Lubricant laboratories grade gear and transmission oils by how thick they become in winter cold. They need a benchtop low-temperature rotational viscometer with a powered head lift, which conditions one sample overnight and then measures it where it stands, to ASTM D2983. They want no cold liquid to top up. Their own staff run and repair the instrument with ordinary hand tools.

Operators change tube and spindle by hand, from the front, on a bench where oil and solvent get spilt. The head must stay where it is when the power fails, and must not be drawn out of cold, stiff oil.

The instrument takes flat-bottomed glass tubes, 25 mm outside, 22.2 mm inside and 125 mm long with a 28 x 2 mm rim, filled with 20 mL. Its spindles are No. 4B2, 115 mm long, with a left-hand No. 3-56 coupling thread.

| Need | Target or limit |
|---|---|
| Volume | 120 a year |
| Cost of parts and assembly | under 3,500 euros |
| Sample temperature | +50 to -40 °C, in a room up to 25 °C |
| Warming from 25 to 50 °C | within 15 minutes |
| Spindle speed | 0.6 to 60 rpm |
| Torque at full scale | 0.067 mN m, error within 1% |
| Lift | 100 N at 10 mm/s |
| Force on a hand under the descending head | 50 N at most |
| Space, head raised | 300 wide, 520 deep, 800 mm high |
| Mass | 25 kg at most |
| Supply | 230 V, single phase |

## Design

**What the tube and spindle fix**

The spindle hangs 115 mm below its coupling, and the tube is 125 mm long. To change a sample without removing the spindle, the tube must come out of the well under the raised tip. That needs 244 mm of lift, so I take 250, which leaves 6 mm between the tip and the tube's cover.

The lift sees two load cases. The head and carriage weigh about 30 N. If the head is raised against a shelf, the running drive can push with about 250 N before it stalls. The spindle's torque is more than a thousand times smaller than the motor's, so friction governs the measuring train and strength does not.

**Cold without liquid**

A compressor would reach -40 °C, but its refrigerant circuit needs a specialist to repair. Thermoelectric modules have no circuit to refill. With hot faces near 40 °C they must span 80 K. Single-stage modules stall near 70 K, so I use four three-stage modules rated for 105 K, two on each side of an aluminium block.

The block is 50 x 50 x 86 mm, with a 25.3 mm bore for the 25 mm tube. The oil's surface stands 26 mm below the block's top, so the whole sample lies inside the cold metal.

The block hangs from a phenolic neck 33.5 mm long. The neck leaks about 0.3 W/mK x 0.0016 m² / 0.0335 m x 65 K = 0.9 W. Aluminium of the same shape would leak some 500 W. The four stainless M4 screws through the neck leak about as much as the neck itself.

The two heat sinks are clamped to each other past the block, so no clamp screw carries heat into it. Disc springs hold the force as the parts shrink. Each sink has 41 skived fins and an 80 mm fan, which blows down through the fins and out of the floor. I estimate 12 W of pumping at -40 °C against a leak of 8.9 W.

A 50 W cartridge does the warming, so the modules are never reversed. The block holds 0.46 kg x 900 J/kgK = 410 J/K, and 25 K takes 3.5 minutes before losses.

**One column beside the well**

A gantry would need a second column on the far side of the 120 mm head. At the same 120 mm width that makes 360 mm, and the bench allows 300; a slimmer one would still add a second set of guides to buy and align. One column to the left leaves the front open, at the price of a 122 mm overhang.

An 8 mm milled plate under the deck locates both column and well, so their distance comes from one machine set-up. The stainless deck has only clearance holes for both. It laps over all four panels, so spills run off outside.

The carriage runs on two 12 mm hardened rods, with ball bushings 57 mm apart. The head's moment is 30 N x 122 mm = 3.7 N m, which puts 32 N on each bushing. A shelf's 250 N adds about 270 N.

**A lift that comes down by its weight alone**

A belt would let the head run down in a power cut unless a brake held it. A Tr12 x 2 screw has a lead angle of 3.3°, below the friction angle of bronze on steel, and holds by itself. At 30% efficiency, 100 N needs 100 x 0.002 / (2π x 0.3) = 0.11 N m. The NEMA 17 motor holds 0.4 N m at full current and about 0.3 as set. At 300 rpm it gives 10 mm/s.

A nut bolted to the carriage could press down with up to 0.3 x 2π x 0.3 / 0.002 = 280 N. So the carriage only rests on the nut's flange. A hand under the head takes the head's weight; the nut runs on alone, and either of two switches stops it within 1 mm. Two shoulder screws allow 5 mm of this float.

The lift moves only while a sprung toggle is held. The controller's alarm relay blocks the upward contact until five minutes after the block has passed +10 °C.

**Reading 0.067 mN m**

The motor turns the spindle through a hairspring that twists 120° at full scale. One percent is 0.00067 mN m. Even a small ball bearing on the sensing shaft drags by about 0.01 mN m, so the shaft hangs from a staff whose hardened point stands in a sapphire vee jewel, steadied by a ring jewel. The hanging parts weigh about 33 g. At a friction coefficient of 0.15, the effective friction radius must stay below 0.00067 / (0.32 x 0.15) = 0.014 mm. That calls for a point contact.

The vee jewel stands on the foot of a hanger under the motor's wheel, between the spring and the shaft. So a C-shaped yoke reaches round that foot to the shaft below. The yoke's lugs run on past the axis to balance its back.

A disc of 60 holes on the shaft is read at 240 edges a turn. At 0.6 rpm an edge passes every 0.4 s. The twist is the motor's angle less the disc's, taken at the moment of each edge, so the 1.5° between edges does not limit the reading. The motor stops at 140°, and yoke and hanger meet at 222°, which protects the spring.

**Casings for 120 a year**

The base, column cover and housings are laser-cut, folded sheet, which needs no tools of its own. The head has a bowed face round the display, so it is two PBT mouldings. Slides would make the tools dearer, so the slots for arm and collar run open to the rear seam and both tools simply open and shut. Nine holes that do not follow the shell's draw are drilled in a jig. Inside, aluminium plates carry the working loads, and the PBT carries only the display, the level and the head's board. If the head is raised against a shelf, though, the shell must pass the 250 N to its floor plate through four M3 screws, about 60 N each; that is to be tested.

**Wires and spills**

Mains enters at the rear and ends in an enclosed 24 V supply; none goes above the deck. The 24 V loads add up to 10.1 A of the supply's 14.6 A. The head's two cables rise through a cable chain beside the carriage and along the top of the arm. Two flat bellows close the column's slot above and below the arm.

**Assembly and repair**

The cooling unit is built on the bench, hung under the plate and lowered in. Deck, column and head follow. Dowels carry the head while its four M5 screws are driven from behind, through holes in the column's spine. For service, the left side and rear panel come off with deck and column in place. A cooling unit goes out the way it came in, so column and deck must come off first. Whether the laboratories accept that for a rigid, well-sealed well has to be asked.

**Check against the brief**

- Tube and spindle: met; a 25.3 mm bore takes the tube, 20 mL reach the spindle's neck, and the shaft's thread is left-hand No. 3-56.
- ASTM D2983: not shown yet; the sample's temperature and readings on reference oils have to be tested against it.
- Volume: met; sheet, machining and two simple mould tools suit 120 a year.
- Cost: not costed; it has to be priced against 3,500 euros before release. Folded sheet, tools without slides and standard motors serve it.
- -40 °C at 25 °C: to be tested. The estimate runs out in a room at 29 °C, which is a thin margin.
- Warming in 15 minutes: to be tested with oil in the tube, which lags behind the block; 3.5 minutes for the block alone, before losses.
- Speed: met; the motor drives directly, from 0.6 rpm, four 0.9° steps a second, up to 200 rpm.
- Torque error of 1%: to be tested, chiefly jewel friction.
- Lift: 0.11 N m against about 0.3 at standstill; the torque left at 300 rpm has to be read from the motor's curve.
- Hand under the head: met while either of the nut's two switches works, about 30 N. If a single switch stuck, the nut would take up its float and then pull down with up to 280 N, so two lie in series, one behind the other. A round flange of 42 mm would end 3.6 mm short of the rear plunger, so the nut's flange is 56 mm across, milled to 42 mm between the guide rods. Upward, the head can still press with 250 N against a shelf, and the screw holds that squeeze until the operator runs the head down. There is no stop button. A sprung cap on the head's crown, open above the level, must cut the toggle's upward contact when it meets a hand; its force and travel have to be worked out.
- Power failure: met; the screw holds the head.
- Cold oil: not met yet. The relay blocks the drive; whether five minutes soften the oil has to be tested. A hand can still lift the head through its 5 mm of float, so the resting carriage needs a latch to the column until the oil is warm.
- Spills: not met yet, and to be tested. The deck sheds them at its edges, but under a bare column, well ring or housing solvent would creep through its holes to the mains supply. So a line of polysulphide sealant is laid under the column's foot, the well's ring and its screws, both housings and the rear one's lid, and under the column cover where it backs the front housing, as each is set down; the one screw in the open deck has a PTFE washer. At the front, a spill drips off the 2 mm lap onto the mains switch, which needs a splash cover. Whether these lines stay tight against the laboratory's solvents has to be shown, and a housing, lid, cover, column or well ring that has been off for repair needs a new one. Strong solvent would attack an ABS head, so both mouldings are of PBT, which resists oils and most solvents; it shrinks more, and the tools are cut for that.
- Repair by the laboratory's staff: met for boards, fans and motors, which are held by screws. Jewels and hairspring are pressed or bonded in, so they are changed with their hanger, and the instrument is then calibrated again. Heater and probe are cemented into the cold block and are changed with it, once column and deck are off.
- Space: met, 252 x 461 x 698 mm with the head raised.
- Mass: estimated at 22 kg; to be weighed.
- Supply: met; one 230 V phase feeds the 24 V supply, loaded to 10.1 of its 14.6 A.

The model that follows does not yet have the crown's cap, the switch's cover or the latch. I hold back its release for these, which guard hands, mains and jewels, and for the spill test, which guards the mains.

design.py (build123d, millimetres) builds the pieces and their assembly, and ends with product, the parts list, where each made piece names the folder of its shop programs. Its other words: bodies: what moves as one, the first standing still; joins: how the copies of a body hold; joints: a tree, each at 0 in the pose drawn; holds_by: the pair that keeps a setting, or hand, or load; stops: copies that meet at the end of a range; couples: gears, screws, belts and cables; springs: their two ends; cables: drawn only; order: each copy with the way it comes from, and how far; show: about six seconds of the product at work; slings: cloth or cord fast to two bodies; yearly: how many are made in a year; spec: the ratings, loads, sizes and flows of such a product; drives: what moves each axis; tools: tool points with their payload; unit: two parts of one bought reducer or screw. Part 1 of 4:

FILE: design.py
"""Low-temperature rotational viscosity tester: a touchscreen head on a screw lift, over a thermoelectric well."""
import math

from build123d import *

UP, DOWN, RIGHT, LEFT, BACK, FRONT = (0, 0, 1), (0, 0, -1), (1, 0, 0), (-1, 0, 0), (0, 1, 0), (0, -1, 0)
SIDES = (-1, 1)
ON_FLOOR = (Align.CENTER, Align.CENTER, Align.MIN)
HANGING = (Align.CENTER, Align.CENTER, Align.MAX)


def spots(points, out):
    """Places for holes and fasteners: at each point, with z pointing out of the face."""
    return [Plane(point, z_dir=out).location for point in points]


def level(points, z, out=UP):
    return spots([(x, y, z) for x, y in points], out)


def across(points, y, out):
    return spots([(x, y, z) for x, z in points], out)


def along(points, x, out):
    return spots([(x, y, z) for y, z in points], out)


def grid(xs, ys):
    return [(x, y) for x in xs for y in ys]


def square(a, b=None, centre=(0, 0)):
    return [(centre[0] + i * a / 2, centre[1] + j * (b or a) / 2) for i in SIDES for j in SIDES]


def circle(d, count, start=0, centre=(0, 0)):
    turns = [math.radians(start + 360 * k / count) for k in range(count)]
    return [(centre[0] + d / 2 * math.cos(a), centre[1] + d / 2 * math.sin(a)) for a in turns]


def row(first, pitch, count):
    return [first + pitch * k for k in range(count)]


def shifted(points, by):
    return [(x + by[0], y + by[1]) for x, y in points]


# Standard sizes
PITCH = {2: 0.4, 2.5: 0.45, 3: 0.5, 4: 0.7, 5: 0.8, 6: 1, 8: 1.25}
CLEAR = {2: 2.4, 3: 3.4, 4: 4.5, 5: 5.5, 6: 6.6}
WIDE_CLEAR = {3: 3.8, 4: 4.8}  # across folds, which stray by 0.3
CAP_HEAD = {2: 3.8, 3: 5.5, 4: 7, 5: 8.5, 6: 10}  # ISO 4762
COUNTERBORE = {3: 6.5, 4: 8, 5: 9.5, 6: 11}
SUNK_HEAD = 2.24  # ISO 10642: head over thread
CLINCH = {3: (4.2, 6.3, 1.5), 4: (5.4, 7.9, 2), 6: (8.7, 11, 4)}  # hole, body, height
STANDOFF_H, INSERT_D, STUD_HOLE, LEAD_IN, SLIP, TIGHT = 8, 4, 4, 0.5, 0.05, 0.02
NEMA_SIDE, NEMA_HOLES, NEMA_PILOT, MOTOR_SHAFT = 42.3, square(31), 22, 5  # NEMA 17
BEARING_BORE, BEARING_D, BEARING_W, INNER_RING_D = 8, 22, 7, 12.5  # 608
BUSH_D, BUSH_L, ROD_D = 21, 30, 12  # LM12UU
DOWEL_D, DOWEL_DEPTH = 4, 8  # ISO 2338
SPINDLE_THREAD, SPINDLE_PITCH = 2.515, 25.4 / 56  # No. 3-56 UNF, left hand: the coupling of ASTM D2983 spindles

# Base: x and y from its front left corner, z from its underside
WIDTH, DEPTH, BASE_H, FOOT_H = 246, 398, 190, 12
PANEL_T, COVER_T, PAN_T = 1.5, 1.2, 2
DECK_Z, DECK_FLANGE, DECK_LAP = FOOT_H + BASE_H, 16.5, 2
DECK_SEAL_W, DECK_SEAL_T, DECK_SEAL_SQUEEZE = 8, 1.5, 0.5
PANEL_TOP = BASE_H - PANEL_T - DECK_SEAL_T + DECK_SEAL_SQUEEZE
FOOT_D, FEET = 24, grid((25, WIDTH - 25), (30, DEPTH - 30))
PAN_SIDE_H, PAN_END_H, PAN_END_INSET = 30, 16, 24
SIDE_LOW, SIDE_TOP, RETURN_W, RETURN_TOP = 14, BASE_H - 3.5, 20, BASE_H - 10.5
SIDE_SCREW_Y, PAN_SCREW_Z, DECK_SCREW_Z = (-146, 146), 21, BASE_H - 8.5
PANEL_SCREW_X, PANEL_SCREW_Z = 10, (19, 174)
PANEL_HOLES = grid((PANEL_SCREW_X, WIDTH - PANEL_SCREW_X), PANEL_SCREW_Z)
CONTROL_X, CONTROL_Z, CONTROL_HOLES = (5, 109), (2, PANEL_TOP), grid((PANEL_SCREW_X,), (7, 183))
CONTROLLER_AT, CONTROLLER_BEZEL, CONTROLLER_CUT, CONTROLLER_BODY, CONTROLLER_L = (55, 142), 48, 45.4, 44.8, 60  # 1/16 DIN, IEC 61554
TOGGLE_AT, TOGGLE_BUSH = (55, 87), 12
ROCKER_H, POWER_AT, POWER_W, COOLING_AT, COOLING_W = 30, (67, 41), 22, (34, 41), 11
LABEL_AT, LABEL_SIZE = (33, 153), (56, 38)
INLET_AT, INLET_CUT, DATA_AT, DATA_CUT, SOCKET_SCREW_X = (190, 60), (28, 32), (190, 120), (20, 16), (-20, 20)
INTAKE_SLOTS, INTAKE_SLOT = grid(row(25, 7, 18), row(54, 51, 3)), (47, 5)  # 12400 mm2
OUTLET_AT, OUTLET_THREAD, OUTLET_AF, OUTLET_NUT_T, OUTLET_Z, OUTLET_SOCKET, OUTLET_ROOM = (102, 15), 14, 17, 4, (-20, 14), 15, 26  # the drain's outlet
SUPPLY_AT, SUPPLY_SIZE, SUPPLY_HOLES = (65, 248), (30, 215, 115), square(12.5, 150)
FUSES_AT, FUSES_SIZE, FUSES_HOLES, FUSES_WAYS = (22, 112), (24, 64, 24), [(0, -27), (0, 27)], row(-15, 10, 4)
MAINS_X, CLIP_Y, DATA_CLIP_Y, CLIP_H, LANE_X = 120, (100, 180, 260), (245, 320), 5.5, 112
WASHER_T, LUG_T, LUG_L = 0.5, 0.8, 16
PAN_STUDS, REAR_STUD, FRONT_STUD, SIDE_STUD, DATUM_EARTH = [(150, 340), (98, 46)], (154, 70), (98, 60), (10, 60), (104, 30)  # earth
PLATE_STUD, STUD_WINDOW = (90, 108), (14, 32)  # the control plate's earth
DATUM_T, DATUM_X, DATUM_Y = 8, (7, WIDTH - 7), (16, 256)
POST_D, POST_L, POSTS = 14, BASE_H - PAN_T - PANEL_T - DATUM_T, grid((14, WIDTH - 14), (42, 246))
DECK_TOP_SCREW = [(220, 56)]
GROMMET_HOLE, GROMMET_BORE, GROMMET_D = 18, 14, 22
GROMMETS_AT = [(81, 60), *grid(row(152, 30, 3), (297,))]

# Well: from the middle of the cold block
WELL_AT = (184, 144)
RING_D, RING_H, RING_RECESS, RING_HOLES = 88, 6, 42, circle(72, 3, 15)
CAP_D, CAP_T, CAP_BORE, CAP_GAP, CAP_TURN = 40, 3, 12, 18, 40
CAP_H, WAIST_D, LIP_D, LIP_T, SKIRT_L, ROOF_Z = 10, 30, 36, 2, 6, 1
RING_PILOT_D, RING_SEAT, CAP_THREAD, CAP_PITCH, CAP_RELIEF = 56, 2, 36, 1, (34.4, 1.6)  # M36 x 1
RIM_THREAD, RIM_PITCH, RIM_NUT_L, RIM_THREAD_L, RIM_GRIP_D, RIM_NUT_BORE = 30, 1, 18, 3.6, 28.6, 25.5  # M30 x 1
SEAL_BORE, SEAL_CORD, SEAL_SQUEEZE = 22, 2, 0.4  # O-ring 22 x 2
TUBE_D, TUBE_BORE, TUBE_L, TUBE_PLAY, TUBE_RIM_D, TUBE_RIM_T = 25, 22.2, 125, 0.3, 28, 2  # the bore of an ASTM D2983 tube
RIM_Z = ROOF_Z - SEAL_CORD + SEAL_SQUEEZE  # the tube's mouth, from the underside of the cover's flange
TUBE_Z = DECK_Z + RING_H - CAP_T + RIM_Z - TUBE_L  # 20 mL then stand at the spindle's neck
BLOCK_W, BLOCK_D, BLOCK_H, BLOCK_Z, BORE_FLOOR = 50, 50, 86, 116, 5
SLEEVE_D, SLEEVE_BORE, SLEEVE_PILOT_L, SPIGOT_D, SPIGOT_L, SLEEVE_HOLES = 52, 26, 2, 30, 3, circle(44, 4, 45)
SLEEVE_PILOT_D, GRIP_ROOM_D, GRIP_ROOM_L = 34, 30, 12
SLEEVE_H = DECK_Z - PANEL_T - DATUM_T - BLOCK_Z - BLOCK_H / 2
MODULE_SIDE, MODULE_T, MODULE_STAGES, MODULE_Z, LEAD_OFFSET = 40, 10, (20, 30, 40), (-23, 23), 12
CLAMP_X, CLAMP_SEAT, DISC_T, DISC_H = 40, 9, 0.4, 0.48
SINK_PINS, SINK_PIN_L, SINK_PIN_DEPTH = grid((-15, 15), (0,)), 22, 7
PROBE_AT, PROBE_D, PROBE_L, PROBE_DEPTH = (-19, 0), 4, 60, 40
HEATER_AT, HEATER_D, HEATER_L, LEADS_AT = (18, 14), 6, 36, (-14, 15)
DRAIN_D, DRAIN_BORE, DRAIN_BEND, DRAIN_FALL = 6, 4, 18, 4
FITTING_THREAD, FITTING_THREAD_L, FITTING_BORE, FITTING_AF, FITTING_HEX_L, FITTING_L, FITTING_SOCKET = 6, 4.5, 3, 10, 8, 18, 13.5  # the drain's push-in fitting
FOAM_T, FOAM_TOP, FRAME_T = 25, BLOCK_H / 2 + SLEEVE_H + 1, 14
PAN_TOP, DUCT_SEAL_T, DUCT_SEAL_W = FOOT_H + PAN_T - BLOCK_Z, 3, 6
SINK_W, SINK_Z, SINK_BASE, FIN_H, FIN_T, FIN_COUNT = 100, (-85, 60), 10, 40, 0.8, 41
FIN_PITCH = (SINK_W - FIN_T) / (FIN_COUNT - 1)
BAFFLE_Y, BAFFLE_LOW, BAFFLE_HOLES = SINK_BASE + FIN_H + 5, PAN_TOP + 2, grid((SINK_BASE / 2,), (-70, 40))
THERMOSTAT_AT, CUT_OUT_AT = (-10, SINK_BASE / 2), (6, LEADS_AT[1])
FAN_SIDE, FAN_T, FAN_Z, FAN_HOLES, FAN_GUARD_T = 80, 25, 15, square(71.5), 1.5
FIN_SEAL_H, FIN_SEAL_T = 55, 7
EXHAUST_SLOTS, EXHAUST_SLOT = grid(row(-44, 11, 9), (-63, 63)), (50, 9)  # 3900 mm2 a sink

# Column: x and y from the lead screw, z from the deck
COLUMN_AT, TRAVEL, LEAD = (62, 144), 250, 2
COVER_X, COVER_W, COVER_H, SLOT_W, SLOT_H = (-62, 58), 140, 480, 44, 396
LID_FLANGE, LID_HOLES = 32, grid((-40, 40), (30, 400))
COVER_FRONT_HOLES, COVER_REAR_HOLES = grid((-38,), (28, 138)), grid((-38,), (28, 240, 450))
SPINE_BACK, SPINE_W, SPINE_D, SPINE_T = -60, 120, 40, 10
WEB_X, FLANGE_TIP_X = SPINE_BACK + SPINE_T, SPINE_BACK + SPINE_D
SOLE_T, SOLE_FRONT, SOLE_W = 10, 56, 128
SOLE_HOLES, SOLE_DOWELS, SPINE_HOLES = grid((-4, 42), (-54, 54)), [(-36, 0), (42, 0)], grid((-50, -26), (-55, 55))
SOLE_DOWEL_D, CABLE_HOLES, CABLE_HOLE_D = 5, [(20, -50), (20, 50)], 14
MOTOR_WELL_D = 58  # the lift motor hangs through deck and datum plate
LIFT_MOTOR_L, LIFT_SHAFT_L, COUPLING_D, COUPLING_L, COUPLING_Z = 40, 24, 19, 25, 12.5
END_FRONT, END_SCREW_Y, END_DOWEL_Y = 22, (-38, 38), (-15, 15)
LOWER_Z, LOWER_W, LOWER_H, SEAT_DEPTH, SHOULDER_D, ROD_SEAT = 46, 99, 24, 16, 18, 18
TOP_Z, TOP_W, TOP_H, TOP_SEAT_DEPTH = 446, 90, 20, 12
RODS, ROD_Z = [(0, -30), (0, 30)], LOWER_Z + LOWER_H - ROD_SEAT
BEARING_Z, TOP_BEARING_Z = LOWER_Z + LOWER_H - SEAT_DEPTH, TOP_Z + 9
BEARING_CAP_D, BEARING_CAP_T, BEARING_CAP_SPIGOT, BEARING_CAP_HOLES = 38, 4, 2.5, circle(31, 3, 60)
SCREW_D, SCREW_TAIL_D, SPACER_L = 12, 6, 9  # Tr12 x 2
CLIP_GROOVE_D, CLIP_GROOVE_W, CIRCLIP_T = 7.6, 0.9, 0.8  # DIN 471 8
SCREW_Z = BEARING_Z + 2 * BEARING_W
NUT_D, NUT_L, NUT_FLANGE_D, NUT_FLANGE_W, NUT_FLANGE_T, NUT_HOLES, NUT_FLOAT, NUT_PIN_D = 20, 25, 56, 42, 5, circle(31, 2, 45), 5, 4
MICRO_SIZE, MICRO_Z, MICRO_HOLES, MICRO_CABLE = (6.4, 19.8, 10.2), 0.7, grid((-4.75, 4.75), (8,)), (45, 55)
STOP_AT, BUFFER_AT, BUFFER_D = (10, 41), (9, 16), 12
CARRIAGE_Z, CARRIAGE_D, CARRIAGE_W, CARRIAGE_H, BUSH_FLOOR, BUSH_PLAY = 94, 32, 98, 90, 3, 0.2
BUSH_SPACER_L = CARRIAGE_H - BUSH_FLOOR - 2 * BUSH_L - BUSH_PLAY
PLATE_T, KEEPER_HOLES = 2, grid((-10,), (-15, 15))
BUFFER_H = TOP_Z - (CARRIAGE_Z + CARRIAGE_H + PLATE_T + TRAVEL)
ARM_T, ARM_H, ARM_ROOT_T, ARM_ROOT_W, ARM_SCREW_Z = 14, 44, 12, 44, (11, 33)
ARM_HOLES, ARM_DOWELS, HEAD_DOWEL_Z = grid((-15, 15), ARM_SCREW_Z), grid((-15, 15), (ARM_H / 2,)), (4, ARM_H / 2)
BELLOWS_X, BELLOWS_D, BELLOWS_W, BELLOWS_FOLDS, EAR_W, EAR_T = 49, 12, 58, 22, 80, 1.5
EAR_HOLES, SADDLE_H, ANCHOR_HOLES = grid((BELLOWS_X,), (-35, 35)), 56, grid((16,), (-18, 18))
BELLOWS_Z = [(SOLE_T, CARRIAGE_Z), (CARRIAGE_Z + SADDLE_H, TOP_Z + TOP_H)]
LIMIT_Z, LIMIT_X, LIMIT_W, LIMIT_T, LIMIT_SEAT, LIMIT_HOLES = (CARRIAGE_Z, TOP_Z - BUFFER_H), (-13, 17.5), 18, 10, 6, grid((12,), (-5.25, 5.25))
LIMIT_SLOT_X, LIMIT_SLOT_L, LIMIT_CLIP_Z = (-44, -30), 16, (190, 340)
CHAIN_SIDE, CHAIN_WALL, CHAIN_TAB, CHAIN_Y, CHAIN_SCREW_Y, CHAIN_LINK = 13, 1.5, 22, 59, 55, 18
CHAIN_FIXED_Z, CHAIN_MOVING_Z, CHAIN_BOW_Z, CHAIN_SCREW_Z = 178, CARRIAGE_Z + 62, 308, (5, 15)
CHAIN_X = (FLANGE_TIP_X, CARRIAGE_D / 2 + PLATE_T)
CHAIN_PLATE_HOLES = grid((42,), (67, 81))

# Housings: x and y as in the base, z from the deck
FRONT_X, FRONT_Y, FRONT_H = (15, 94), (7, COLUMN_AT[1] - COVER_W / 2), 158
VENT_D, FRONT_VENTS, REAR_VENTS = 4.5, grid(row(18, 10, 6), row(51, 15, 5)), grid(row(301, 13, 7), row(21, 13, 7))
FRONT_HOLES, UPRIGHT_Y, UPRIGHT_H, UPRIGHT_FOOT, UPRIGHT_HOLES = grid((40,), (20, 147)), (10, 70), 154, 42, grid((50,), (26, 54))
REAR_X, REAR_Y, REAR_H, REAR_SCREW_Y = (120, 245), (284, DEPTH), 120, (297, 385)
RAIL_W, RAIL_H, RAIL_Y, RAIL_SCREW_Y = 15, 10, (288, DEPTH - COVER_T), (315, 367)
RAIL_X = (REAR_X[0] + COVER_T + RAIL_W / 2, REAR_X[1] - COVER_T - RAIL_W / 2)
REAR_LID_FLANGE, REAR_LID_HOLE = 18, [(387, 108)]
HOOD_AT, HOOD_SIDE, HOOD_L, HOOD_WALL = (215, 77), 50, 38, 2
SMALL_FAN_SIDE, SMALL_FAN_T, SMALL_FAN_HOLES = 40, 10, square(32)
BOARD_T, BOARD_HOLE, BOARD_INSET = 1.6, 3.2, 4
LIFT_BOARD, LIFT_BOARD_AT = (54, 110), (39, 85)
THERMAL_BOARD, THERMAL_BOARD_AT = (88, 84), (182, 352)
HEAD_BOARD, HEAD_BOARD_Y, HEAD_BOARD_Z = (66, 110), 64, 85
# Where the plugs stand on the boards, from their middles
LIFT_PLUGS = {"supply": (-10, -44), "toggle": (10, -44), "motor": (13, 24), "lower": (-10, 45), "upper": (10, 45), "nut": (6, -19)}
THERMAL_PLUGS = {"supply": (-30, -5), "front modules": (-14, -5), "rear modules": (-1, -5), "heater": (12, -5), "controller": (33, -12), "switch": (34, -2),
                 "thermostats": (34, 8), "housing fan": (34, 20), "front fan": (12, 35), "rear fan": (23, 35)}
HEAD_PLUGS = {"supply": (-12, 46), "data": (10, 46), "motor": (-12, 25), "display": (24, 22), "wheel": (-22, -9), "disc": (-17, -38)}
PLUG_H = 7

# Head: x and y from the spindle, z from just under the shell
HEAD_Z, HEAD_LOW, HEAD_BACK_Y, SHELL_T, DRAFT = 260, 0.5, 75, 2.5, 1
SLOPE = math.tan(math.radians(DRAFT))
# Its outline from behind, with heights from the underside, and the radii of its edges
HEAD_W, SHOULDER_H, CROWN_W, CROWN_H, CROWN_RISE = 120, 163, 105, 185, 2
BELLY_R, SHOULDER_R, CROWN_R, FACE_R = 11, 10, 10, 4
# Rows of the face: height, y at the corners, y in the middle, and how far the skin leans there
FACE_ROWS = [(-4, -74, -86, 45), (4, -80, -92, 26), (15, -81, -95, 0), (33, -76, -91, 15), (57, -68, -85, 15), (89, -59, -77, 14),
             (127, -51, -68, 12), (160, -46, -61, 12), (176, -43, -57, 20), (190, -37, -50, 35)]
SEAM = [(56, 0), (60.5, 7), (64, 29), (66.5, 90), (65, 130), (62, 162), (55, 190)]  # y and z of the shell's bowed rear edge
BACK_LINE = [(66, 0), (71, 8), (74.5, 29), (HEAD_BACK_Y, 55), (74, 96), (71.5, 130), (66.5, 162), (59, 190)]  # y and z of the back, which plugs into it
BACK_T, BACK_R, BACK_PLAY, BACK_RIM_Y = 2, 5, 0.3, 52
SCREEN_AT, SCREEN_LEAN, WINDOW, PICTURE, RIM_T = (0, -60, 100), 7, (70, 110), (64, 106), 2
RECESS_L, RECESS_W, RECESS_Y, LIP_R = 30, 74, (-80, 58), 3
GLASS, GLASS_T, GASKET_T, GASKET_SQUEEZE, LAND_W, FUNNEL_ROOT_R = (76, 120), 6, 2, 0.6, 2.8, 0.8  # 5 inch panel
DISPLAY_BOARD, DISPLAY_HOLES, BOSS_D, BOSS_L, BOSS_CORE_D, INSERT_DEPTH = (76, 141), square(64, 133), 8, 32, 3, 5
GLASS_Z = GASKET_SQUEEZE - GASKET_T - RIM_T  # the glass, from the screen's plane
LEVEL_AT, LEVEL_D, LEVEL_RIM, LEVEL_BODY, LEVEL_HOLE = (0, 40), 18, 1, (15, 5), 15.3
LEVEL_SEAT = HEAD_LOW + CROWN_H + CROWN_RISE - 2 * SLOPE * (HEAD_BACK_Y - CROWN_H * SLOPE - LEVEL_AT[1] - LEVEL_D / 2)
NOTCH_Z, NOTCH_SIZE, NOTCH_Y = 27, (14, 2.5), -91.5
FLOOR_W, FLOOR_Y, FLOOR_Z, FLOOR_T, FLOOR_R, FLOOR_HOLES = 98, (-50, 66), HEAD_LOW + SHELL_T, 9, 10, grid((-38, 38), (-40, 40))
FLOOR_TOP, REBATE_Y, REBATE_H = FLOOR_Z + FLOOR_T, BACK_RIM_Y - 1, 3.5
BACK_SCREW_X, BACK_SCREW_H, STAY_Z, STAY_L, SCREW_WELL_D = (-30, 30), (FLOOR_T + REBATE_H) / 2, 124, 40, 7
BACK_VENTS, BACK_VENT = grid(row(-20, 8, 6), (28, 152)), (12, 3)
COLLAR_D, COLLAR_H, COLLAR_BORE, COLLAR_END_T, COLLAR_MOUTH, COLLAR_HOLES = 44, 40, 26, 4, 8, circle(37, 3)
CUP_D, CUP_H, COLLAR_THREAD_L = 36, 12, 8
WEB_Z = FLOOR_Z - COLLAR_H + CUP_H
WALL_X, WALL_T, WALL_W, WALL_TOP, WALL_FOOT_Y, WALL_CABLE_D = -48, 10, 52, 130, (-18, 18), 12
BACK_HOLES = [*grid(BACK_SCREW_X, (FLOOR_Z + BACK_SCREW_H,)), (WALL_X + WALL_T / 2, STAY_Z)]
ARM_Z = DECK_Z + CARRIAGE_Z - HEAD_Z
ARM_L = WELL_AT[0] + WALL_X - COLUMN_AT[0] - CARRIAGE_D / 2
ARM_SLOT_Y, COLLAR_PLAY, SHUT_OFF = -ARM_T / 2 - 1.5, 0.3, 4
ARM_SLOT_Z, BLANK_T, BLANK_HOLES = (ARM_Z - 2, ARM_Z + ARM_H + 7), 8, grid((18,), (ARM_Z + 6, ARM_Z + ARM_H - 2))
SHELF_Z, SHELF_T, SHELF_W, SHELF_SCREW_Y, SHELF_DOWEL_Y = 88, 8, 48, (-10, 10), (-19.5, 19.5)
HEAD_MOTOR_L, HEAD_SHAFT_L, SHAFT_FLAT = 34, 20, 2
WHEEL_Z, WHEEL_D, WHEEL_T, HUB_D, HUB_H, WHEEL_SLOT, SET_SCREW_Z = 70, 56, 2, 14, 16, (6, 2.5), 11
HANGER_W, HANGER_POST, HANGER_FOOT_Z, BRIDGE_T, HANGER_HOLES, NOSE_X = 8, (18, 22), (31, 34), 5, [(10.5, 0), (20, 0)], -3.5
JEWEL_D, JEWEL_H, JEWEL_HEAD_D, VEE_RIM, VEE_DEPTH = 4, 2, MOTOR_SHAFT - TIGHT, 0.5, 1.2
STAFF_D, STAFF_SHOULDER_D, PIVOT_D, PIVOT_L, END_SHAKE, STUD_X, STUD_D = 3, 3.6, 1, 4.5, 1.5, 14.5, 2
JEWEL_SEAT, STAFF_SEAT, STUD_SEAT = JEWEL_D - TIGHT, STAFF_D - TIGHT, STUD_D + SLIP  # jewels and staff are pressed in; the stud is set in retaining compound
POINT_Z = HANGER_FOOT_Z[1] + VEE_RIM - VEE_DEPTH
YOKE_Z, YOKE_H, YOKE_LUG, YOKE_BACK, YOKE_W, YOKE_REST = 20, 30, 6, (6, 9), 6, 75
YOKE_NOSE = -12.3  # the lugs run on past the axis until they balance the back
YOKE_STOP = math.degrees(math.atan2(YOKE_W / 2, YOKE_BACK[0]) + math.asin(HANGER_W / 2 / math.hypot(YOKE_W / 2, YOKE_BACK[0])))
SPRING_Z, SPRING_T, SPRING_W, SPRING_TURNS, COLLET_D = 56, 0.1, 1, 6, 6  # 0.032 N mm a radian
CODE_T, CODE_HOLES, CODE_HOLE_D, FORK_SCREW_Y = 0.5, circle(51, 60), 1.3, (-9.5, 9.5)
FORK_Z = (YOKE_Z - CODE_T / 2, WHEEL_Z + WHEEL_T / 2)
SHAFT_D, COUPLING_NUT_D, SPINDLE_TOP, SPINDLE_L = 6, 6, -45, 115
STUB_L, PILOT_D, PILOT_L, TOP_THREAD, TOP_STUB_L, RELIEF_D, RELIEF_W, KNURL_L = 5, STAFF_D - SLIP, 5.5, 2.5, 4, 1.8, 1, 14
THRUST_GAP, THRUST_GROOVE_D, THRUST_CLIP_D, THRUST_CLIP_T = 1, 5, 11, 0.7  # DIN 6799 5
THRUST_Z = WEB_Z - THRUST_GAP - THRUST_CLIP_T
SHAFT_L = YOKE_Z - CODE_T - SPINDLE_TOP
GUARD_SIDE, GUARD_T, GUARD_TOP, GUARD_NOTCH, GUARD_LUG, GUARD_HOLES = 63, 1.5, 77, (-22, 4.2), (9, 3), grid((-18, 18), (36,))
FEED_X, FEED_D, FEED_APART, FORK_LEAD_X, FORK_LEAD_D, FORK_LEAD_RISE, DISPLAY_LEAD_Z = -23, 4, 4.8, -34, 2.5, 5, 107  # the leads in the head
FEED_Z = ARM_Z + ARM_H + 2.5

# Origins of the groups in the instrument
BASE, DECK = Pos(0, 0, FOOT_H), Pos(0, 0, DECK_Z)
COOLER, COLUMN, HEAD = Pos(*WELL_AT, BLOCK_Z), Pos(*COLUMN_AT, DECK_Z), Pos(*WELL_AT, HEAD_Z)
CARRIAGE = COLUMN * Pos(0, 0, CARRIAGE_Z)
SCREEN = Plane(SCREEN_AT, x_dir=RIGHT, z_dir=Vector(FRONT).rotate(Axis.X, -SCREEN_LEAN))
# The shell leaves its core along this plane's normal, which dips by the draft: so its underside is level, and bears flat on the floor plate.
DRAW = Plane((0, HEAD_BACK_Y, HEAD_LOW), x_dir=RIGHT, z_dir=Vector(FRONT).rotate(Axis.X, DRAFT))


# Features that many pieces share

def block(xs, ys, zs, mode=Mode.ADD):
    with Locations((sum(xs) / 2, sum(ys) / 2, sum(zs) / 2)):
        Box(abs(xs[1] - xs[0]), abs(ys[1] - ys[0]), abs(zs[1] - zs[0]), mode=mode)


def about(size):
    return -size / 2, size / 2


def disc(d, z0, z1, mode=Mode.ADD):
    with Locations((0, 0, z0)):
        Cylinder(d / 2, z1 - z0, align=ON_FLOOR, mode=mode)


def turned(outline):
    """Revolves an outline of (diameter, z) about z."""
    with BuildSketch(Plane.XZ) as section:
        Polygon(*[(d / 2, z) for d, z in outline], align=None)
    revolve(section.sketch, Axis.Z)


def drilled(places, d, depth):
    with Locations(*places):
        Cylinder(d / 2, depth, align=HANGING, mode=Mode.SUBTRACT)


def sunk(places, d, wide):
    with Locations(*places):
        Cone(d / 2, wide / 2, (wide - d) / 2, align=HANGING, mode=Mode.SUBTRACT)


def seat(places, d, depth):
    """A bored or reamed hole with its lead-in."""
    drilled(places, d, depth)
    sunk(places, d, d + 2 * LEAD_IN)


def tapped(places, d, depth):
    """A blind thread, drilled three pitches deeper."""
    drilled(places, d, depth)
    drilled(places, d - PITCH[d], depth + 3 * PITCH[d])


def counterbored(places, d, depth, recess):
    drilled(places, CLEAR[d], depth)
    drilled(places, COUNTERBORE[d], recess)


def countersunk(places, d, depth):
    drilled(places, CLEAR[d], depth)
    sunk(places, CLEAR[d], SUNK_HEAD * d)


def flange(start, end, out, up, height, t, wider=(0, 0)):
    """A square bend of inner radius t from the line start-end on a sheet's outer face, and the flange beyond it; wider closes a corner."""
    start, end, out, up = Vector(start), Vector(end), Vector(out), Vector(up)
    run = (end - start).normalized()
    with BuildSketch(Plane(start + up * 2 * t, x_dir=out, z_dir=out.cross(up))) as bend:
        Circle(2 * t)
        Circle(t, mode=Mode.SUBTRACT)
        Rectangle(2 * t, 2 * t, align=(Align.MIN, Align.MAX), mode=Mode.INTERSECT)
    extrude(bend.sketch, (end - start).length, dir=run)
    with BuildSketch(Plane(start - run * wider[0] + out * t + up * 2 * t, x_dir=out, z_dir=out.cross(up))) as leg:
        Rectangle(t, height - 2 * t, align=(Align.MIN, Align.MIN))
    extrude(leg.sketch, (end - start).length + sum(wider), dir=run)


def hood_of_sheet(origin, sideways, inward, width, height, depth, t, top_depth=None):
    """A face with two side flanges and a top flange folded back, the corners closed to 0.2."""
    origin, sideways, inward, up = Vector(origin), Vector(sideways), Vector(inward), Vector(UP)
    half, top = width / 2 - 2 * t, origin + up * (height - 2 * t)
    block(*zip(origin - sideways * half, top + sideways * half + inward * t))
    for way in (sideways, -sideways):
        flange(origin + way * half, top + way * half, way, inward, depth, t, (0, 2 * t))
    flange(top - sideways * half, top + sideways * half, up, inward, top_depth or depth, t, (t - 0.2, t - 0.2))


def holes(points, d):
    with Locations(*points):
        Circle(d / 2, mode=Mode.SUBTRACT)


def opening(centre, w, h):
    with Locations(centre):
        Rectangle(w, h, mode=Mode.SUBTRACT)


def outline(xs, ys, r):
    with Locations((sum(xs) / 2, sum(ys) / 2)):
        RectangleRounded(xs[1] - xs[0], ys[1] - ys[0], r)


def board_holes(size, centre=(0, 0)):
    return square(size[0] - 2 * BOARD_INSET, size[1] - 2 * BOARD_INSET, centre)


# Base

def make_floor_pan():
    x0, x1, y0, y1 = PANEL_T + 2 * PAN_T, WIDTH - PANEL_T - 2 * PAN_T, PANEL_T + 2 * PAN_T, DEPTH - PANEL_T - 2 * PAN_T
    with BuildPart() as pan:
        with BuildSketch():
            with Locations((WIDTH / 2, DEPTH / 2)):
                Rectangle(x1 - x0, y1 - y0)
            holes(FEET, CLINCH[6][0])
            holes(POSTS, CLEAR[5])
            holes(shifted(SUPPLY_HOLES, SUPPLY_AT), CLEAR[4])
            holes(shifted(FUSES_HOLES, FUSES_AT), CLINCH[4][0])
            holes(PAN_STUDS, STUD_HOLE)
            with Locations(*shifted(EXHAUST_SLOTS, WELL_AT)):
                SlotOverall(*EXHAUST_SLOT, rotation=90, mode=Mode.SUBTRACT)
        extrude(amount=PAN_T)
        for x, out in ((x0, LEFT), (x1, RIGHT)):
            flange((x, y0, 0), (x, y1, 0), out, UP, PAN_SIDE_H, PAN_T)
            drilled(along([(DEPTH / 2 + y, PAN_SCREW_Z) for y in SIDE_SCREW_Y], x + out[0] * 2 * PAN_T, out), CLINCH[4][0], PAN_T)
        flange((PAN_END_INSET, y0, 0), (WIDTH - PAN_END_INSET, y0, 0), FRONT, UP, PAN_END_H, PAN_T)
        for start, end in ((PAN_END_INSET, OUTLET_AT[0] - OUTLET_ROOM / 2), (OUTLET_AT[0] + OUTLET_ROOM / 2, WIDTH - PAN_END_INSET)):
            flange((start, y1, 0), (end, y1, 0), BACK, UP, PAN_END_H, PAN_T)
    return pan.part


def make_side_panel():
    half = DEPTH / 2 - 3 * PANEL_T
    with BuildPart() as panel:
        block((0, PANEL_T), (-half, half), (SIDE_LOW, SIDE_TOP))
        for side, out in zip(SIDES, (FRONT, BACK)):
            flange((0, side * half, SIDE_LOW), (0, side * half, RETURN_TOP), out, RIGHT, RETURN_W, PANEL_T)
            drilled(across(grid((PANEL_SCREW_X,), PANEL_SCREW_Z), side * (DEPTH / 2 - PANEL_T), out), CLINCH[3][0], PANEL_T)
        drilled(across([SIDE_STUD], DEPTH / 2 - PANEL_T, BACK), STUD_HOLE, PANEL_T)
        drilled(along(grid(SIDE_SCREW_Y, (PAN_SCREW_Z,)), 0, LEFT), WIDE_CLEAR[4], PANEL_T)
        drilled(along(grid(SIDE_SCREW_Y, (DECK_SCREW_Z,)), 0, LEFT), CLINCH[3][0], PANEL_T)
    return panel.part


def control_openings(room=0, barb_room=0.2):
    opening(CONTROLLER_AT, CONTROLLER_CUT + room, CONTROLLER_CUT + room)
    opening(POWER_AT, POWER_W + barb_room, ROCKER_H + barb_room)
    opening(COOLING_AT, COOLING_W + barb_room, ROCKER_H + barb_room)
    holes([TOGGLE_AT], TOGGLE_BUSH + 0.4 + room)


def make_front_panel():
    with BuildPart() as panel:
        with BuildSketch(Plane.XZ):
            outline((0, WIDTH), (0, PANEL_TOP), 1)
            control_openings(room=1, barb_room=4)
            holes([FRONT_STUD], STUD_HOLE)
            opening((PLATE_STUD[0], PLATE_STUD[1] - LUG_L / 2), *STUD_WINDOW)
            holes([PANEL_HOLES[k] for k in (0, 1, 3)], WIDE_CLEAR[3])
            holes([PANEL_HOLES[2]], 3)  # a flush stud holds the lower right corner
            holes(CONTROL_HOLES, CLINCH[3][0])
        extrude(amount=-PANEL_T)
    return panel.part


def make_control_plate():
    with BuildPart() as plate:
        with BuildSketch(Plane.XZ):
            outline(CONTROL_X, CONTROL_Z, 1)
            control_openings()
            holes(PANEL_HOLES[:2] + CONTROL_HOLES, WIDE_CLEAR[3])
            holes([PLATE_STUD], STUD_HOLE)
        extrude(amount=PANEL_T)
    return plate.part


def make_rear_panel():
    with BuildPart() as panel:
        with BuildSketch(Plane.XZ):
            outline((0, WIDTH), (0, PANEL_TOP), 1)
            holes(PANEL_HOLES, WIDE_CLEAR[3])
            holes([OUTLET_AT], OUTLET_THREAD + 0.4)
            holes([REAR_STUD], STUD_HOLE)
            for centre, cut in ((INLET_AT, INLET_CUT), (DATA_AT, DATA_CUT)):
                opening(centre, *cut)
                holes(shifted(grid(SOCKET_SCREW_X, (0,)), centre), CLINCH[3][0])
            with Locations(*INTAKE_SLOTS):
                SlotOverall(*INTAKE_SLOT, rotation=90, mode=Mode.SUBTRACT)
        extrude(amount=PANEL_T)
    return panel.part


def make_deck():  # it laps over all four panels, so that a spill runs off outside
    with BuildPart() as deck:
        with BuildSketch():
            with Locations((WIDTH / 2, DEPTH / 2)):
                Rectangle(WIDTH - 2 * PANEL_T, DEPTH + 2 * DECK_LAP)
            holes([WELL_AT], RING_PILOT_D + 1)
            holes([COLUMN_AT], MOTOR_WELL_D)
            holes(shifted(RING_HOLES, WELL_AT) + DECK_TOP_SCREW + grid(RAIL_X, RAIL_SCREW_Y), CLEAR[3])
            holes(shifted(SOLE_HOLES + SOLE_DOWELS, COLUMN_AT), CLEAR[6])
            holes(shifted(CABLE_HOLES, COLUMN_AT) + GROMMETS_AT, GROMMET_HOLE)
            holes(UPRIGHT_HOLES, CLEAR[4])
            holes(board_holes(THERMAL_BOARD, THERMAL_BOARD_AT), CLINCH[3][0])
        extrude(amount=-PANEL_T)
        for x, out in ((PANEL_T, LEFT), (WIDTH - PANEL_T, RIGHT)):
            flange((x, -DECK_LAP, 0), (x, DEPTH + DECK_LAP, 0), out, DOWN, DECK_FLANGE, PANEL_T)
            drilled(along([(DEPTH / 2 + y, DECK_SCREW_Z - BASE_H) for y in SIDE_SCREW_Y], x + out[0] * 2 * PANEL_T, out), WIDE_CLEAR[3], PANEL_T)
    return deck.part


def make_deck_seal():  # closed-cell NBR under each end of the deck; the panel's edge squeezes it from 1.5 to 1
    with BuildPart() as seal:
        Box(WIDTH - 2 * PANEL_T, DECK_SEAL_W, DECK_SEAL_T, align=HANGING)
    return seal.part


def make_post():
    with BuildPart() as post:
        disc(POST_D, 0, POST_L)
        chamfer(post.edges().filter_by(GeomType.CIRCLE), LEAD_IN)
        tapped(level([(0, 0)], POST_L) + level([(0, 0)], 0, DOWN), 5, 12)
    return post.part


def make_datum_plate():  # carries column and well, so that both stay in line
    with BuildPart() as plate:
        with BuildSketch():
            outline(DATUM_X, DATUM_Y, 6)
            holes(shifted(RING_HOLES, WELL_AT) + DECK_TOP_SCREW, 3)
            holes(UPRIGHT_HOLES + [DATUM_EARTH], 4)
            holes(shifted(SOLE_HOLES, COLUMN_AT), 6)
            holes(GROMMETS_AT[:1], GROMMET_D + 2)
            holes([COLUMN_AT], MOTOR_WELL_D)
        extrude(amount=-DATUM_T)
        seat(level([WELL_AT], 0), RING_PILOT_D, RING_SEAT)
        drilled(level([WELL_AT], 0), SLEEVE_PILOT_D, DATUM_T)
        seat(level(shifted(SOLE_DOWELS, COLUMN_AT), 0), SOLE_DOWEL_D - TIGHT, DATUM_T)
        seat(level(shifted(CABLE_HOLES, COLUMN_AT), 0), CABLE_HOLE_D, DATUM_T)
        countersunk(level(POSTS, 0), 5, DATUM_T)
        countersunk(level(shifted(SLEEVE_HOLES, WELL_AT), -RING_SEAT), 4, DATUM_T)
    return plate.part


# Well and cooling unit

def make_cold_block():
    top = BLOCK_H / 2
    with BuildPart() as cold:
        Box(BLOCK_W, BLOCK_D, BLOCK_H)
        seat(level([(0, 0)], top), SPIGOT_D, SPIGOT_L + 0.5)
        drilled(level([(0, 0)], top), TUBE_D + TUBE_PLAY, BLOCK_H - BORE_FLOOR)
        drilled(level([(0, 0)], -top, DOWN), FITTING_THREAD, BORE_FLOOR)
        tapped(level(SLEEVE_HOLES, top), 4, 12)
        for side, out in zip(SIDES, (FRONT, BACK)):
            seat(across(SINK_PINS, side * BLOCK_D / 2, out), DOWEL_D + SLIP, SINK_PIN_DEPTH)
        drilled(level([PROBE_AT], -top, DOWN), PROBE_D + 0.1, PROBE_DEPTH)
        drilled(level([HEATER_AT], -top, DOWN), HEATER_D + 0.1, HEATER_L)
        tapped(level([CUT_OUT_AT], -top, DOWN), 3, 6)
    return cold.part


def make_well_sleeve():  # an insulating neck that neither creeps nor shrinks from its screws, with a pilot in the block and one in the datum plate
    spigot, pilot, low, high = SPIGOT_D - 2 * SLIP, SLEEVE_PILOT_D - 2 * SLIP, -SPIGOT_L, SLEEVE_H + SLEEVE_PILOT_L
    floor = high - GRIP_ROOM_L  # of the room for the rim nut's grip; a cone leads the tube on from there
    with BuildPart() as sleeve:
        turned([(SLEEVE_BORE, low), (spigot - 2 * LEAD_IN, low), (spigot, low + LEAD_IN), (spigot, 0), (SLEEVE_D, 0), (SLEEVE_D, SLEEVE_H),
                (pilot, SLEEVE_H), (pilot, high - LEAD_IN), (pilot - 2 * LEAD_IN, high), (GRIP_ROOM_D + 2 * LEAD_IN, high), (GRIP_ROOM_D, high - LEAD_IN),
                (GRIP_ROOM_D, floor), (SLEEVE_BORE, floor - (GRIP_ROOM_D - SLEEVE_BORE) / 2)])
        drilled(level(SLEEVE_HOLES, SLEEVE_H), CLEAR[4], SLEEVE_H)
    return sleeve.part


def make_well_ring():  # its bore is threaded for the tube cover
    pilot, low, floor = RING_PILOT_D - 2 * SLIP, 2 * SLIP - PANEL_T - RING_SEAT, RING_H - CAP_T
    with BuildPart() as ring:
        turned([(CAP_THREAD, low), (pilot - 2 * LEAD_IN, low), (pilot, low + LEAD_IN), (pilot, 0), (RING_D, 0), (RING_D, RING_H - 1), (RING_D - 2, RING_H),
                (RING_RECESS + 3, RING_H), (RING_RECESS, RING_H - 1.5), (RING_RECESS, floor), (CAP_THREAD + LEAD_IN, floor), (CAP_THREAD, floor - LEAD_IN / 2)])
        countersunk(level(RING_HOLES, RING_H), 3, RING_H)
    return ring.part


def make_tube_cover():
    """Turned by its two ears, it screws into the ring: its flange shuts the well and holds the tube down, and unscrewing jacks the tube out of any frost."""
    low, waist, lead, (neck, relief) = -SKIRT_L, CAP_H - LIP_T, 0.6 * CAP_PITCH, CAP_RELIEF
    with BuildPart() as cover:
        turned([(RIM_THREAD, low), (CAP_THREAD - 2 * lead, low), (CAP_THREAD, low + lead), (CAP_THREAD, -relief), (neck, -relief), (neck, 0), (CAP_D, 0), (CAP_D, CAP_T),
                (WAIST_D, CAP_T), (WAIST_D, waist), (LIP_D, waist), (LIP_D, CAP_H - LEAD_IN), (LIP_D - 2 * LEAD_IN, CAP_H), (CAP_BORE + 4, CAP_H), (CAP_BORE + 4, CAP_T),
                (CAP_BORE, CAP_T - 1), (CAP_BORE, ROOF_Z), (RIM_THREAD, ROOF_Z)])
        block(about(CAP_GAP), about(CAP_D), (CAP_T, CAP_H), Mode.SUBTRACT)
    return cover.part


def make_rim_nut():  # slid up the tube and screwed into the cover by its knurl, it traps the tube's rim against the O-ring
    lead = 0.6 * RIM_PITCH
    with BuildPart() as nut:
        turned([(RIM_NUT_BORE, -RIM_NUT_L), (RIM_GRIP_D, -RIM_NUT_L), (RIM_GRIP_D, -RIM_THREAD_L), (RIM_THREAD, -RIM_THREAD_L), (RIM_THREAD, -lead),
                (RIM_THREAD - 2 * lead, 0), (RIM_NUT_BORE, 0)])
    return nut.part


def make_heat_sink():  # skived, 0.12 K/W in its duct; the two are screwed to each other, so that no screw leads heat to the block
    tips = SINK_BASE + FIN_H
    with BuildPart() as sink:
        with BuildSketch(Plane.XY.offset(SINK_Z[0])):
            Rectangle(SINK_W, SINK_BASE, align=(Align.CENTER, Align.MIN))
            with GridLocations(FIN_PITCH, 0, FIN_COUNT, 1):
                Rectangle(FIN_T, tips, align=(Align.CENTER, Align.MIN))
        extrude(amount=SINK_Z[1] - SINK_Z[0], dir=UP)
        drilled(across(grid((-CLAMP_X, CLAMP_X), MODULE_Z), tips, BACK), COUNTERBORE[6], tips - CLAMP_SEAT)
        drilled(across(grid((CLAMP_X,), MODULE_Z), 0, FRONT), CLEAR[4], CLAMP_SEAT)
        drilled(across(grid((-CLAMP_X,), MODULE_Z), 0, FRONT), 4, CLAMP_SEAT)
        seat(across(SINK_PINS, 0, FRONT), DOWEL_D + 0.2, SINK_PIN_DEPTH)
        for side, out in zip(SIDES, (LEFT, RIGHT)):
            tapped(along(BAFFLE_HOLES, side * SINK_W / 2, out), 3, 6)
        tapped(level([THERMOSTAT_AT], SINK_Z[1]), 3, 6)
    return sink.part


SINK_FAN_HOLES = shifted(FAN_HOLES, (0, FAN_Z))


def make_air_baffle():  # carries the fan and leads its air down the fins to the floor slots
    face = BAFFLE_Y + PANEL_T
    with BuildPart() as baffle:
        hood_of_sheet((0, face, BAFFLE_LOW), RIGHT, FRONT, SINK_W + 2 * PANEL_T, SINK_Z[1] - BAFFLE_LOW + 2, face, PANEL_T, face - SINK_BASE - 0.5)
        drilled(across([(0, FAN_Z)], face, BACK), FAN_SIDE - 4, PANEL_T)
        drilled(across(SINK_FAN_HOLES, face, BACK), CLINCH[4][0], PANEL_T)
        for side, out in zip(SIDES, (LEFT, RIGHT)):
            drilled(along(BAFFLE_HOLES, side * (SINK_W / 2 + PANEL_T), out), WIDE_CLEAR[3], PANEL_T)
    return baffle.part


def make_fin_seal():  # in the baffle under the fan; the fins' tips squeeze it from 7 to 5, so that all the air goes between them
    with BuildPart() as seal:
        block(about(SINK_W - 2 * PANEL_T), (-FIN_SEAL_T, 0), (0, FIN_SEAL_H))
    return seal.part


def make_module_gasket():  # keeps damp air from the modules and shuts the air duct down to the floor; the sink squeezes it from 14 to 10
    with BuildPart() as gasket:
        with BuildSketch(Plane.XZ):
            with Locations((0, PAN_TOP)):
                Rectangle(SINK_W + 4, FOAM_TOP - PAN_TOP, align=(Align.CENTER, Align.MIN))
            opening((0, 0), MODULE_SIDE + 0.4, 2 * MODULE_Z[1] + MODULE_SIDE + 0.4)
            holes(grid((-CLAMP_X, CLAMP_X), MODULE_Z), 10)
        extrude(amount=-FRAME_T)
    return gasket.part


def make_duct_seal():  # under the baffle's edge, which squeezes it from 3 to 2: no warm air finds back to the fans
    half, front, back = (SINK_W + PANEL_T + DUCT_SEAL_W) / 2, FRAME_T - MODULE_T, BAFFLE_Y + DUCT_SEAL_W / 2
    with BuildPart() as seal:
        block((-half, half), (front, back), (0, DUCT_SEAL_T))
        block((DUCT_SEAL_W - half, half - DUCT_SEAL_W), (front, back - DUCT_SEAL_W), (0, DUCT_SEAL_T), Mode.SUBTRACT)
    return seal.part


SIDE_FOAM_HOLES = across(grid((CLAMP_X,), MODULE_Z), BLOCK_D / 2, BACK)
BOTTOM_FOAM_HOLES = {FITTING_AF + 1: [(0, 0)], PROBE_D: [PROBE_AT], 10: [HEATER_AT, LEADS_AT]}


def make_side_foam():
    with BuildPart() as foam:
        block((BLOCK_W / 2, BLOCK_W / 2 + FOAM_T), about(BLOCK_D), (-BLOCK_H / 2, FOAM_TOP))
        drilled(SIDE_FOAM_HOLES, CLEAR[5], BLOCK_D)
    return foam.part


def make_bottom_foam():  # it grips probe and drain fitting; the holes round leads and drain tube are stopped with sealing putty
    with BuildPart() as foam:
        with BuildSketch():
            Rectangle(BLOCK_W + 2 * FOAM_T, BLOCK_D)
            for d, places in BOTTOM_FOAM_HOLES.items():
                holes(places, d)
        extrude(amount=-FOAM_T)
    return foam.part


# Column

def make_column_foot():  # NEMA 17 face on the underside
    with BuildPart() as foot:
        with BuildSketch():
            outline((SPINE_BACK, SOLE_FRONT), about(SOLE_W), 4)
            holes(SOLE_HOLES, CLEAR[6])
        extrude(amount=SOLE_T)
        seat(level(CABLE_HOLES, 0, DOWN), CABLE_HOLE_D, SOLE_T)
        seat(level(SOLE_DOWELS, 0, DOWN), SOLE_DOWEL_D + SLIP, SOLE_T)
        counterbored(level(SPINE_HOLES, 0, DOWN), 6, SOLE_T, 6.5)
        drilled(level(EAR_HOLES, SOLE_T), 3, SOLE_T)
        seat(level([(0, 0)], 0, DOWN), NEMA_PILOT + SLIP, SOLE_T)
        counterbored(level(NEMA_HOLES, SOLE_T), 3, SOLE_T, SOLE_T - 4)
    return foot.part


BLOCK_SCREW_HOLES = grid(END_SCREW_Y, (LOWER_Z + LOWER_H / 2, TOP_Z + TOP_H / 2))
BLOCK_DOWEL_HOLES = grid(END_DOWEL_Y, (LOWER_Z + LOWER_H / 2,))
SWITCH_PLATE_HOLES = [(x, z) for z in LIMIT_Z for x in LIMIT_SLOT_X]

CHAIN_HOLES = [[(CHAIN_SCREW_Y, start + z) for z in CHAIN_SCREW_Z] for start in (CHAIN_FIXED_Z, CHAIN_MOVING_Z)]


def make_spine():
    with BuildPart() as spine:
        block((SPINE_BACK, FLANGE_TIP_X), about(SPINE_W), (SOLE_T, TOP_Z + TOP_H))
        block((WEB_X, 0), about(SPINE_W - 2 * SPINE_T), (0, COVER_H), Mode.SUBTRACT)
        counterbored(along(BLOCK_SCREW_HOLES, SPINE_BACK, LEFT), 5, SPINE_T, 5.5)
        seat(along(BLOCK_DOWEL_HOLES, SPINE_BACK, LEFT), DOWEL_D + SLIP, SPINE_T)
        drilled(along(shifted(ARM_HOLES, (0, CARRIAGE_Z)), SPINE_BACK, LEFT), 11, SPINE_T)  # the arm's screws go in through these
        drilled(along(LID_HOLES, SPINE_BACK, LEFT), 4, SPINE_T)
        tapped(level(SPINE_HOLES, SOLE_T, DOWN), 6, 14)
        tapped(across(SWITCH_PLATE_HOLES, -SPINE_W / 2, FRONT), 3, 6)
        tapped(along(CHAIN_HOLES[0], FLANGE_TIP_X, RIGHT), 3, 6)
    return spine.part


def end_block(width, height, clamp_z):
    block((WEB_X, END_FRONT), about(width), (0, height))
    tapped(along(grid(END_SCREW_Y, (height / 2,)), WEB_X, LEFT), 5, 13)
    drilled(along([(y, clamp_z) for _, y in RODS], END_FRONT, RIGHT), 4, END_FRONT)


def make_lower_block():
    with BuildPart() as lower:
        end_block(LOWER_W, LOWER_H, LOWER_H - ROD_SEAT / 2)
        seat(level([(0, 0)], LOWER_H), BEARING_D, SEAT_DEPTH)
        drilled(level([(0, 0)], LOWER_H), SHOULDER_D, LOWER_H)
        seat(level(RODS, LOWER_H), ROD_D, ROD_SEAT)
        tapped(level(BEARING_CAP_HOLES, LOWER_H), 3, 7)
        drilled(level([STOP_AT], LOWER_H), 6, LOWER_H)
        drilled(along(grid(END_DOWEL_Y, (LOWER_H / 2,)), WEB_X, LEFT), DOWEL_D - TIGHT, 10)
    return lower.part


def make_top_block():
    with BuildPart() as top:
        end_block(TOP_W, TOP_H, TOP_H / 2)
        seat(level([(0, 0)], TOP_H), BEARING_D, TOP_SEAT_DEPTH)
        drilled(level([(0, 0)], TOP_H), SHOULDER_D, TOP_H)
        seat(level(RODS, TOP_H), ROD_D, TOP_H)
        tapped(level([BUFFER_AT], 0, DOWN), 4, 8)
        tapped(level(ANCHOR_HOLES, TOP_H), 3, 6)
    return top.part


def make_bearing_cap():  # its spigot presses the outer rings, and its flange stays 0.5 off the block
    pilot, top = BEARING_D - 2 * SLIP, BEARING_CAP_SPIGOT + BEARING_CAP_T
    with BuildPart() as cap:
        turned([(SHOULDER_D, 0), (pilot - 2 * LEAD_IN, 0), (pilot, LEAD_IN), (pilot, BEARING_CAP_SPIGOT), (BEARING_CAP_D, BEARING_CAP_SPIGOT), (BEARING_CAP_D, top), (SHOULDER_D, top)])
        drilled(level(BEARING_CAP_HOLES, top), CLEAR[3], BEARING_CAP_T)
    return cap.part


def sleeve_of(outer, bore, length):
    with BuildPart() as sleeve:
        disc(outer, 0, length)
        disc(bore, 0, length, Mode.SUBTRACT)
    return sleeve.part


def make_bearing_spacer():
    return sleeve_of(SCREW_D, BEARING_BORE + 0.2, SPACER_L)


def make_bushing_spacer():
    return sleeve_of(BUSH_D - 0.4, 16, BUSH_SPACER_L)


def make_carriage():  # rests on the lead nut's flange, so that the head comes down by its weight alone
    with BuildPart() as carriage:
        Box(CARRIAGE_D, CARRIAGE_W, CARRIAGE_H, align=ON_FLOOR)
        seat(level(RODS, CARRIAGE_H), BUSH_D, CARRIAGE_H - BUSH_FLOOR)
        drilled(level(RODS, CARRIAGE_H), ROD_D + 4, CARRIAGE_H)
        drilled(level([(0, 0)], CARRIAGE_H), SCREW_D + 2, CARRIAGE_H)
        seat(level([(0, 0)], 0, DOWN), NUT_D + 0.4, NUT_L + 1)
        tapped(level(NUT_HOLES, 0, DOWN), 3, 6)
        tapped(level(KEEPER_HOLES, CARRIAGE_H), 3, 6)
        tapped(along(CHAIN_PLATE_HOLES, CARRIAGE_D / 2, RIGHT), 3, 6)
        drilled(along(ARM_HOLES + [MICRO_CABLE], CARRIAGE_D / 2, RIGHT), CLEAR[5], CARRIAGE_D)
        seat(along(ARM_DOWELS, CARRIAGE_D / 2, RIGHT), DOWEL_D + SLIP, DOWEL_DEPTH + 2)
        tapped(along(MICRO_HOLES, -CARRIAGE_D / 2, LEFT), 2, 4.5)
    return carriage.part


def make_bushing_keeper():
    with BuildPart() as keeper:
        with BuildSketch():
            RectangleRounded(CARRIAGE_D, CARRIAGE_W, 2)
            holes(RODS + [(0, 0)], ROD_D + 4)
            holes(KEEPER_HOLES, CLEAR[3])
        extrude(amount=PLATE_T)
    return keeper.part


def make_arm():
    with BuildPart() as arm:
        with BuildSketch() as plan:
            Rectangle(ARM_ROOT_T, ARM_ROOT_W, align=(Align.MIN, Align.CENTER))
            Rectangle(ARM_L, ARM_T, align=(Align.MIN, Align.CENTER))
            fillet([v for v in plan.vertices().group_by(Axis.X)[1] if abs(v.Y) < ARM_T], 8.5)
        extrude(amount=ARM_H)
        drilled(along(ARM_HOLES, 0, LEFT), 5, ARM_ROOT_T + 1)
        seat(along(ARM_DOWELS, 0, LEFT) + along(grid((0,), HEAD_DOWEL_Z), ARM_L, RIGHT), DOWEL_D - TIGHT, DOWEL_DEPTH + 1)
        counterbored(along(grid((0,), ARM_SCREW_Z), 0, LEFT), 5, ARM_L, 6)
        tapped(across([(BELLOWS_X - CARRIAGE_D / 2, ARM_H / 2)], -ARM_T / 2, FRONT), 3, 9)
    return arm.part


def make_bellows_saddle():  # straddles the arm and its cables, and takes the moving ends of both bellows
    with BuildPart() as saddle:
        with BuildSketch(Plane.YZ.offset(BELLOWS_X)):
            Rectangle(EAR_W, SADDLE_H, align=(Align.CENTER, Align.MIN))
            SlotCenterToCenter(2 * ARM_H, ARM_T + 0.2, rotation=90, mode=Mode.SUBTRACT)
        extrude(amount=BELLOWS_D / 2, both=True)
        tapped(level(EAR_HOLES, SADDLE_H) + level(EAR_HOLES, 0, DOWN), 3, 6)
        drilled(across([(BELLOWS_X, ARM_H / 2)], -EAR_W / 2, FRONT), CLEAR[3], EAR_W / 2)
    return saddle.part


def make_bellows_anchor():
    with BuildPart() as anchor:
        with BuildSketch():
            outline((SHOULDER_D / 2 + 2, BELLOWS_X + BELLOWS_D / 2), about(EAR_W), 2)
            holes(ANCHOR_HOLES, CLEAR[3])
            holes(EAR_HOLES, CLINCH[3][0])
        extrude(amount=PLATE_T)
    return anchor.part


def make_chain_plate():
    with BuildPart() as plate:
        with BuildSketch(Plane.YZ):
            outline((36, CHAIN_Y + CHAIN_SIDE / 2), (CHAIN_MOVING_Z - CARRIAGE_Z - 1, CARRIAGE_H - 3), 2)
            holes(CHAIN_PLATE_HOLES, CLEAR[3])
            holes(shifted(CHAIN_HOLES[1], (0, -CARRIAGE_Z)), CLINCH[3][0])
        extrude(amount=PLATE_T)
    return plate.part


def make_switch_plate():
    with BuildPart() as plate:
        with BuildSketch(Plane.XZ):
            outline((LIMIT_SLOT_X[0] - 8, LIMIT_X[1]), about(LIMIT_SLOT_L + 10), 2)
            holes(LIMIT_HOLES, CLINCH[3][0])
            with Locations(*grid(LIMIT_SLOT_X, (0,))):
                SlotOverall(LIMIT_SLOT_L, CLEAR[3], rotation=90, mode=Mode.SUBTRACT)
        extrude(amount=PLATE_T)
    return plate.part


def make_column_cover():
    with BuildPart() as cover:
        hood_of_sheet((COVER_X[1], 0, 0), BACK, LEFT, COVER_W, COVER_H, COVER_X[1] - COVER_X[0], COVER_T)
        block((COVER_X[1] - COVER_T, COVER_X[1]), about(SLOT_W), (0, SLOT_H), Mode.SUBTRACT)
        drilled(across(COVER_FRONT_HOLES, -COVER_W / 2, FRONT) + across(COVER_REAR_HOLES, COVER_W / 2, BACK), WIDE_CLEAR[3], COVER_T)
    return cover.part


def make_column_lid():
    x, half, top = SPINE_BACK - COVER_T, COVER_W / 2 - 3 * COVER_T, COVER_H - COVER_T - 0.3
    with BuildPart() as lid:
        block((x, SPINE_BACK), (-half, half), (0, top))
        for side, out, places in zip(SIDES, (FRONT, BACK), (COVER_FRONT_HOLES, COVER_REAR_HOLES)):
            flange((x, side * half, 0), (x, side * half, top), out, RIGHT, LID_FLANGE, COVER_T)
            drilled(across(places, side * (COVER_W / 2 - COVER_T), out), CLINCH[3][0], COVER_T)
        drilled(along(LID_HOLES, x, LEFT), WIDE_CLEAR[4], COVER_T)
    return lid.part


# Housings

def housing(xs, ys, height, vents):
    hood_of_sheet((sum(xs) / 2, ys[0], 0), RIGHT, BACK, xs[1] - xs[0], height, ys[1] - ys[0], COVER_T)
    drilled(along(vents, xs[1], RIGHT), VENT_D, COVER_T)


def make_front_housing():
    with BuildPart() as shell:
        housing(FRONT_X, FRONT_Y, FRONT_H, FRONT_VENTS)
        drilled(along(FRONT_HOLES, FRONT_X[0], LEFT), WIDE_CLEAR[3], COVER_T)
    return shell.part
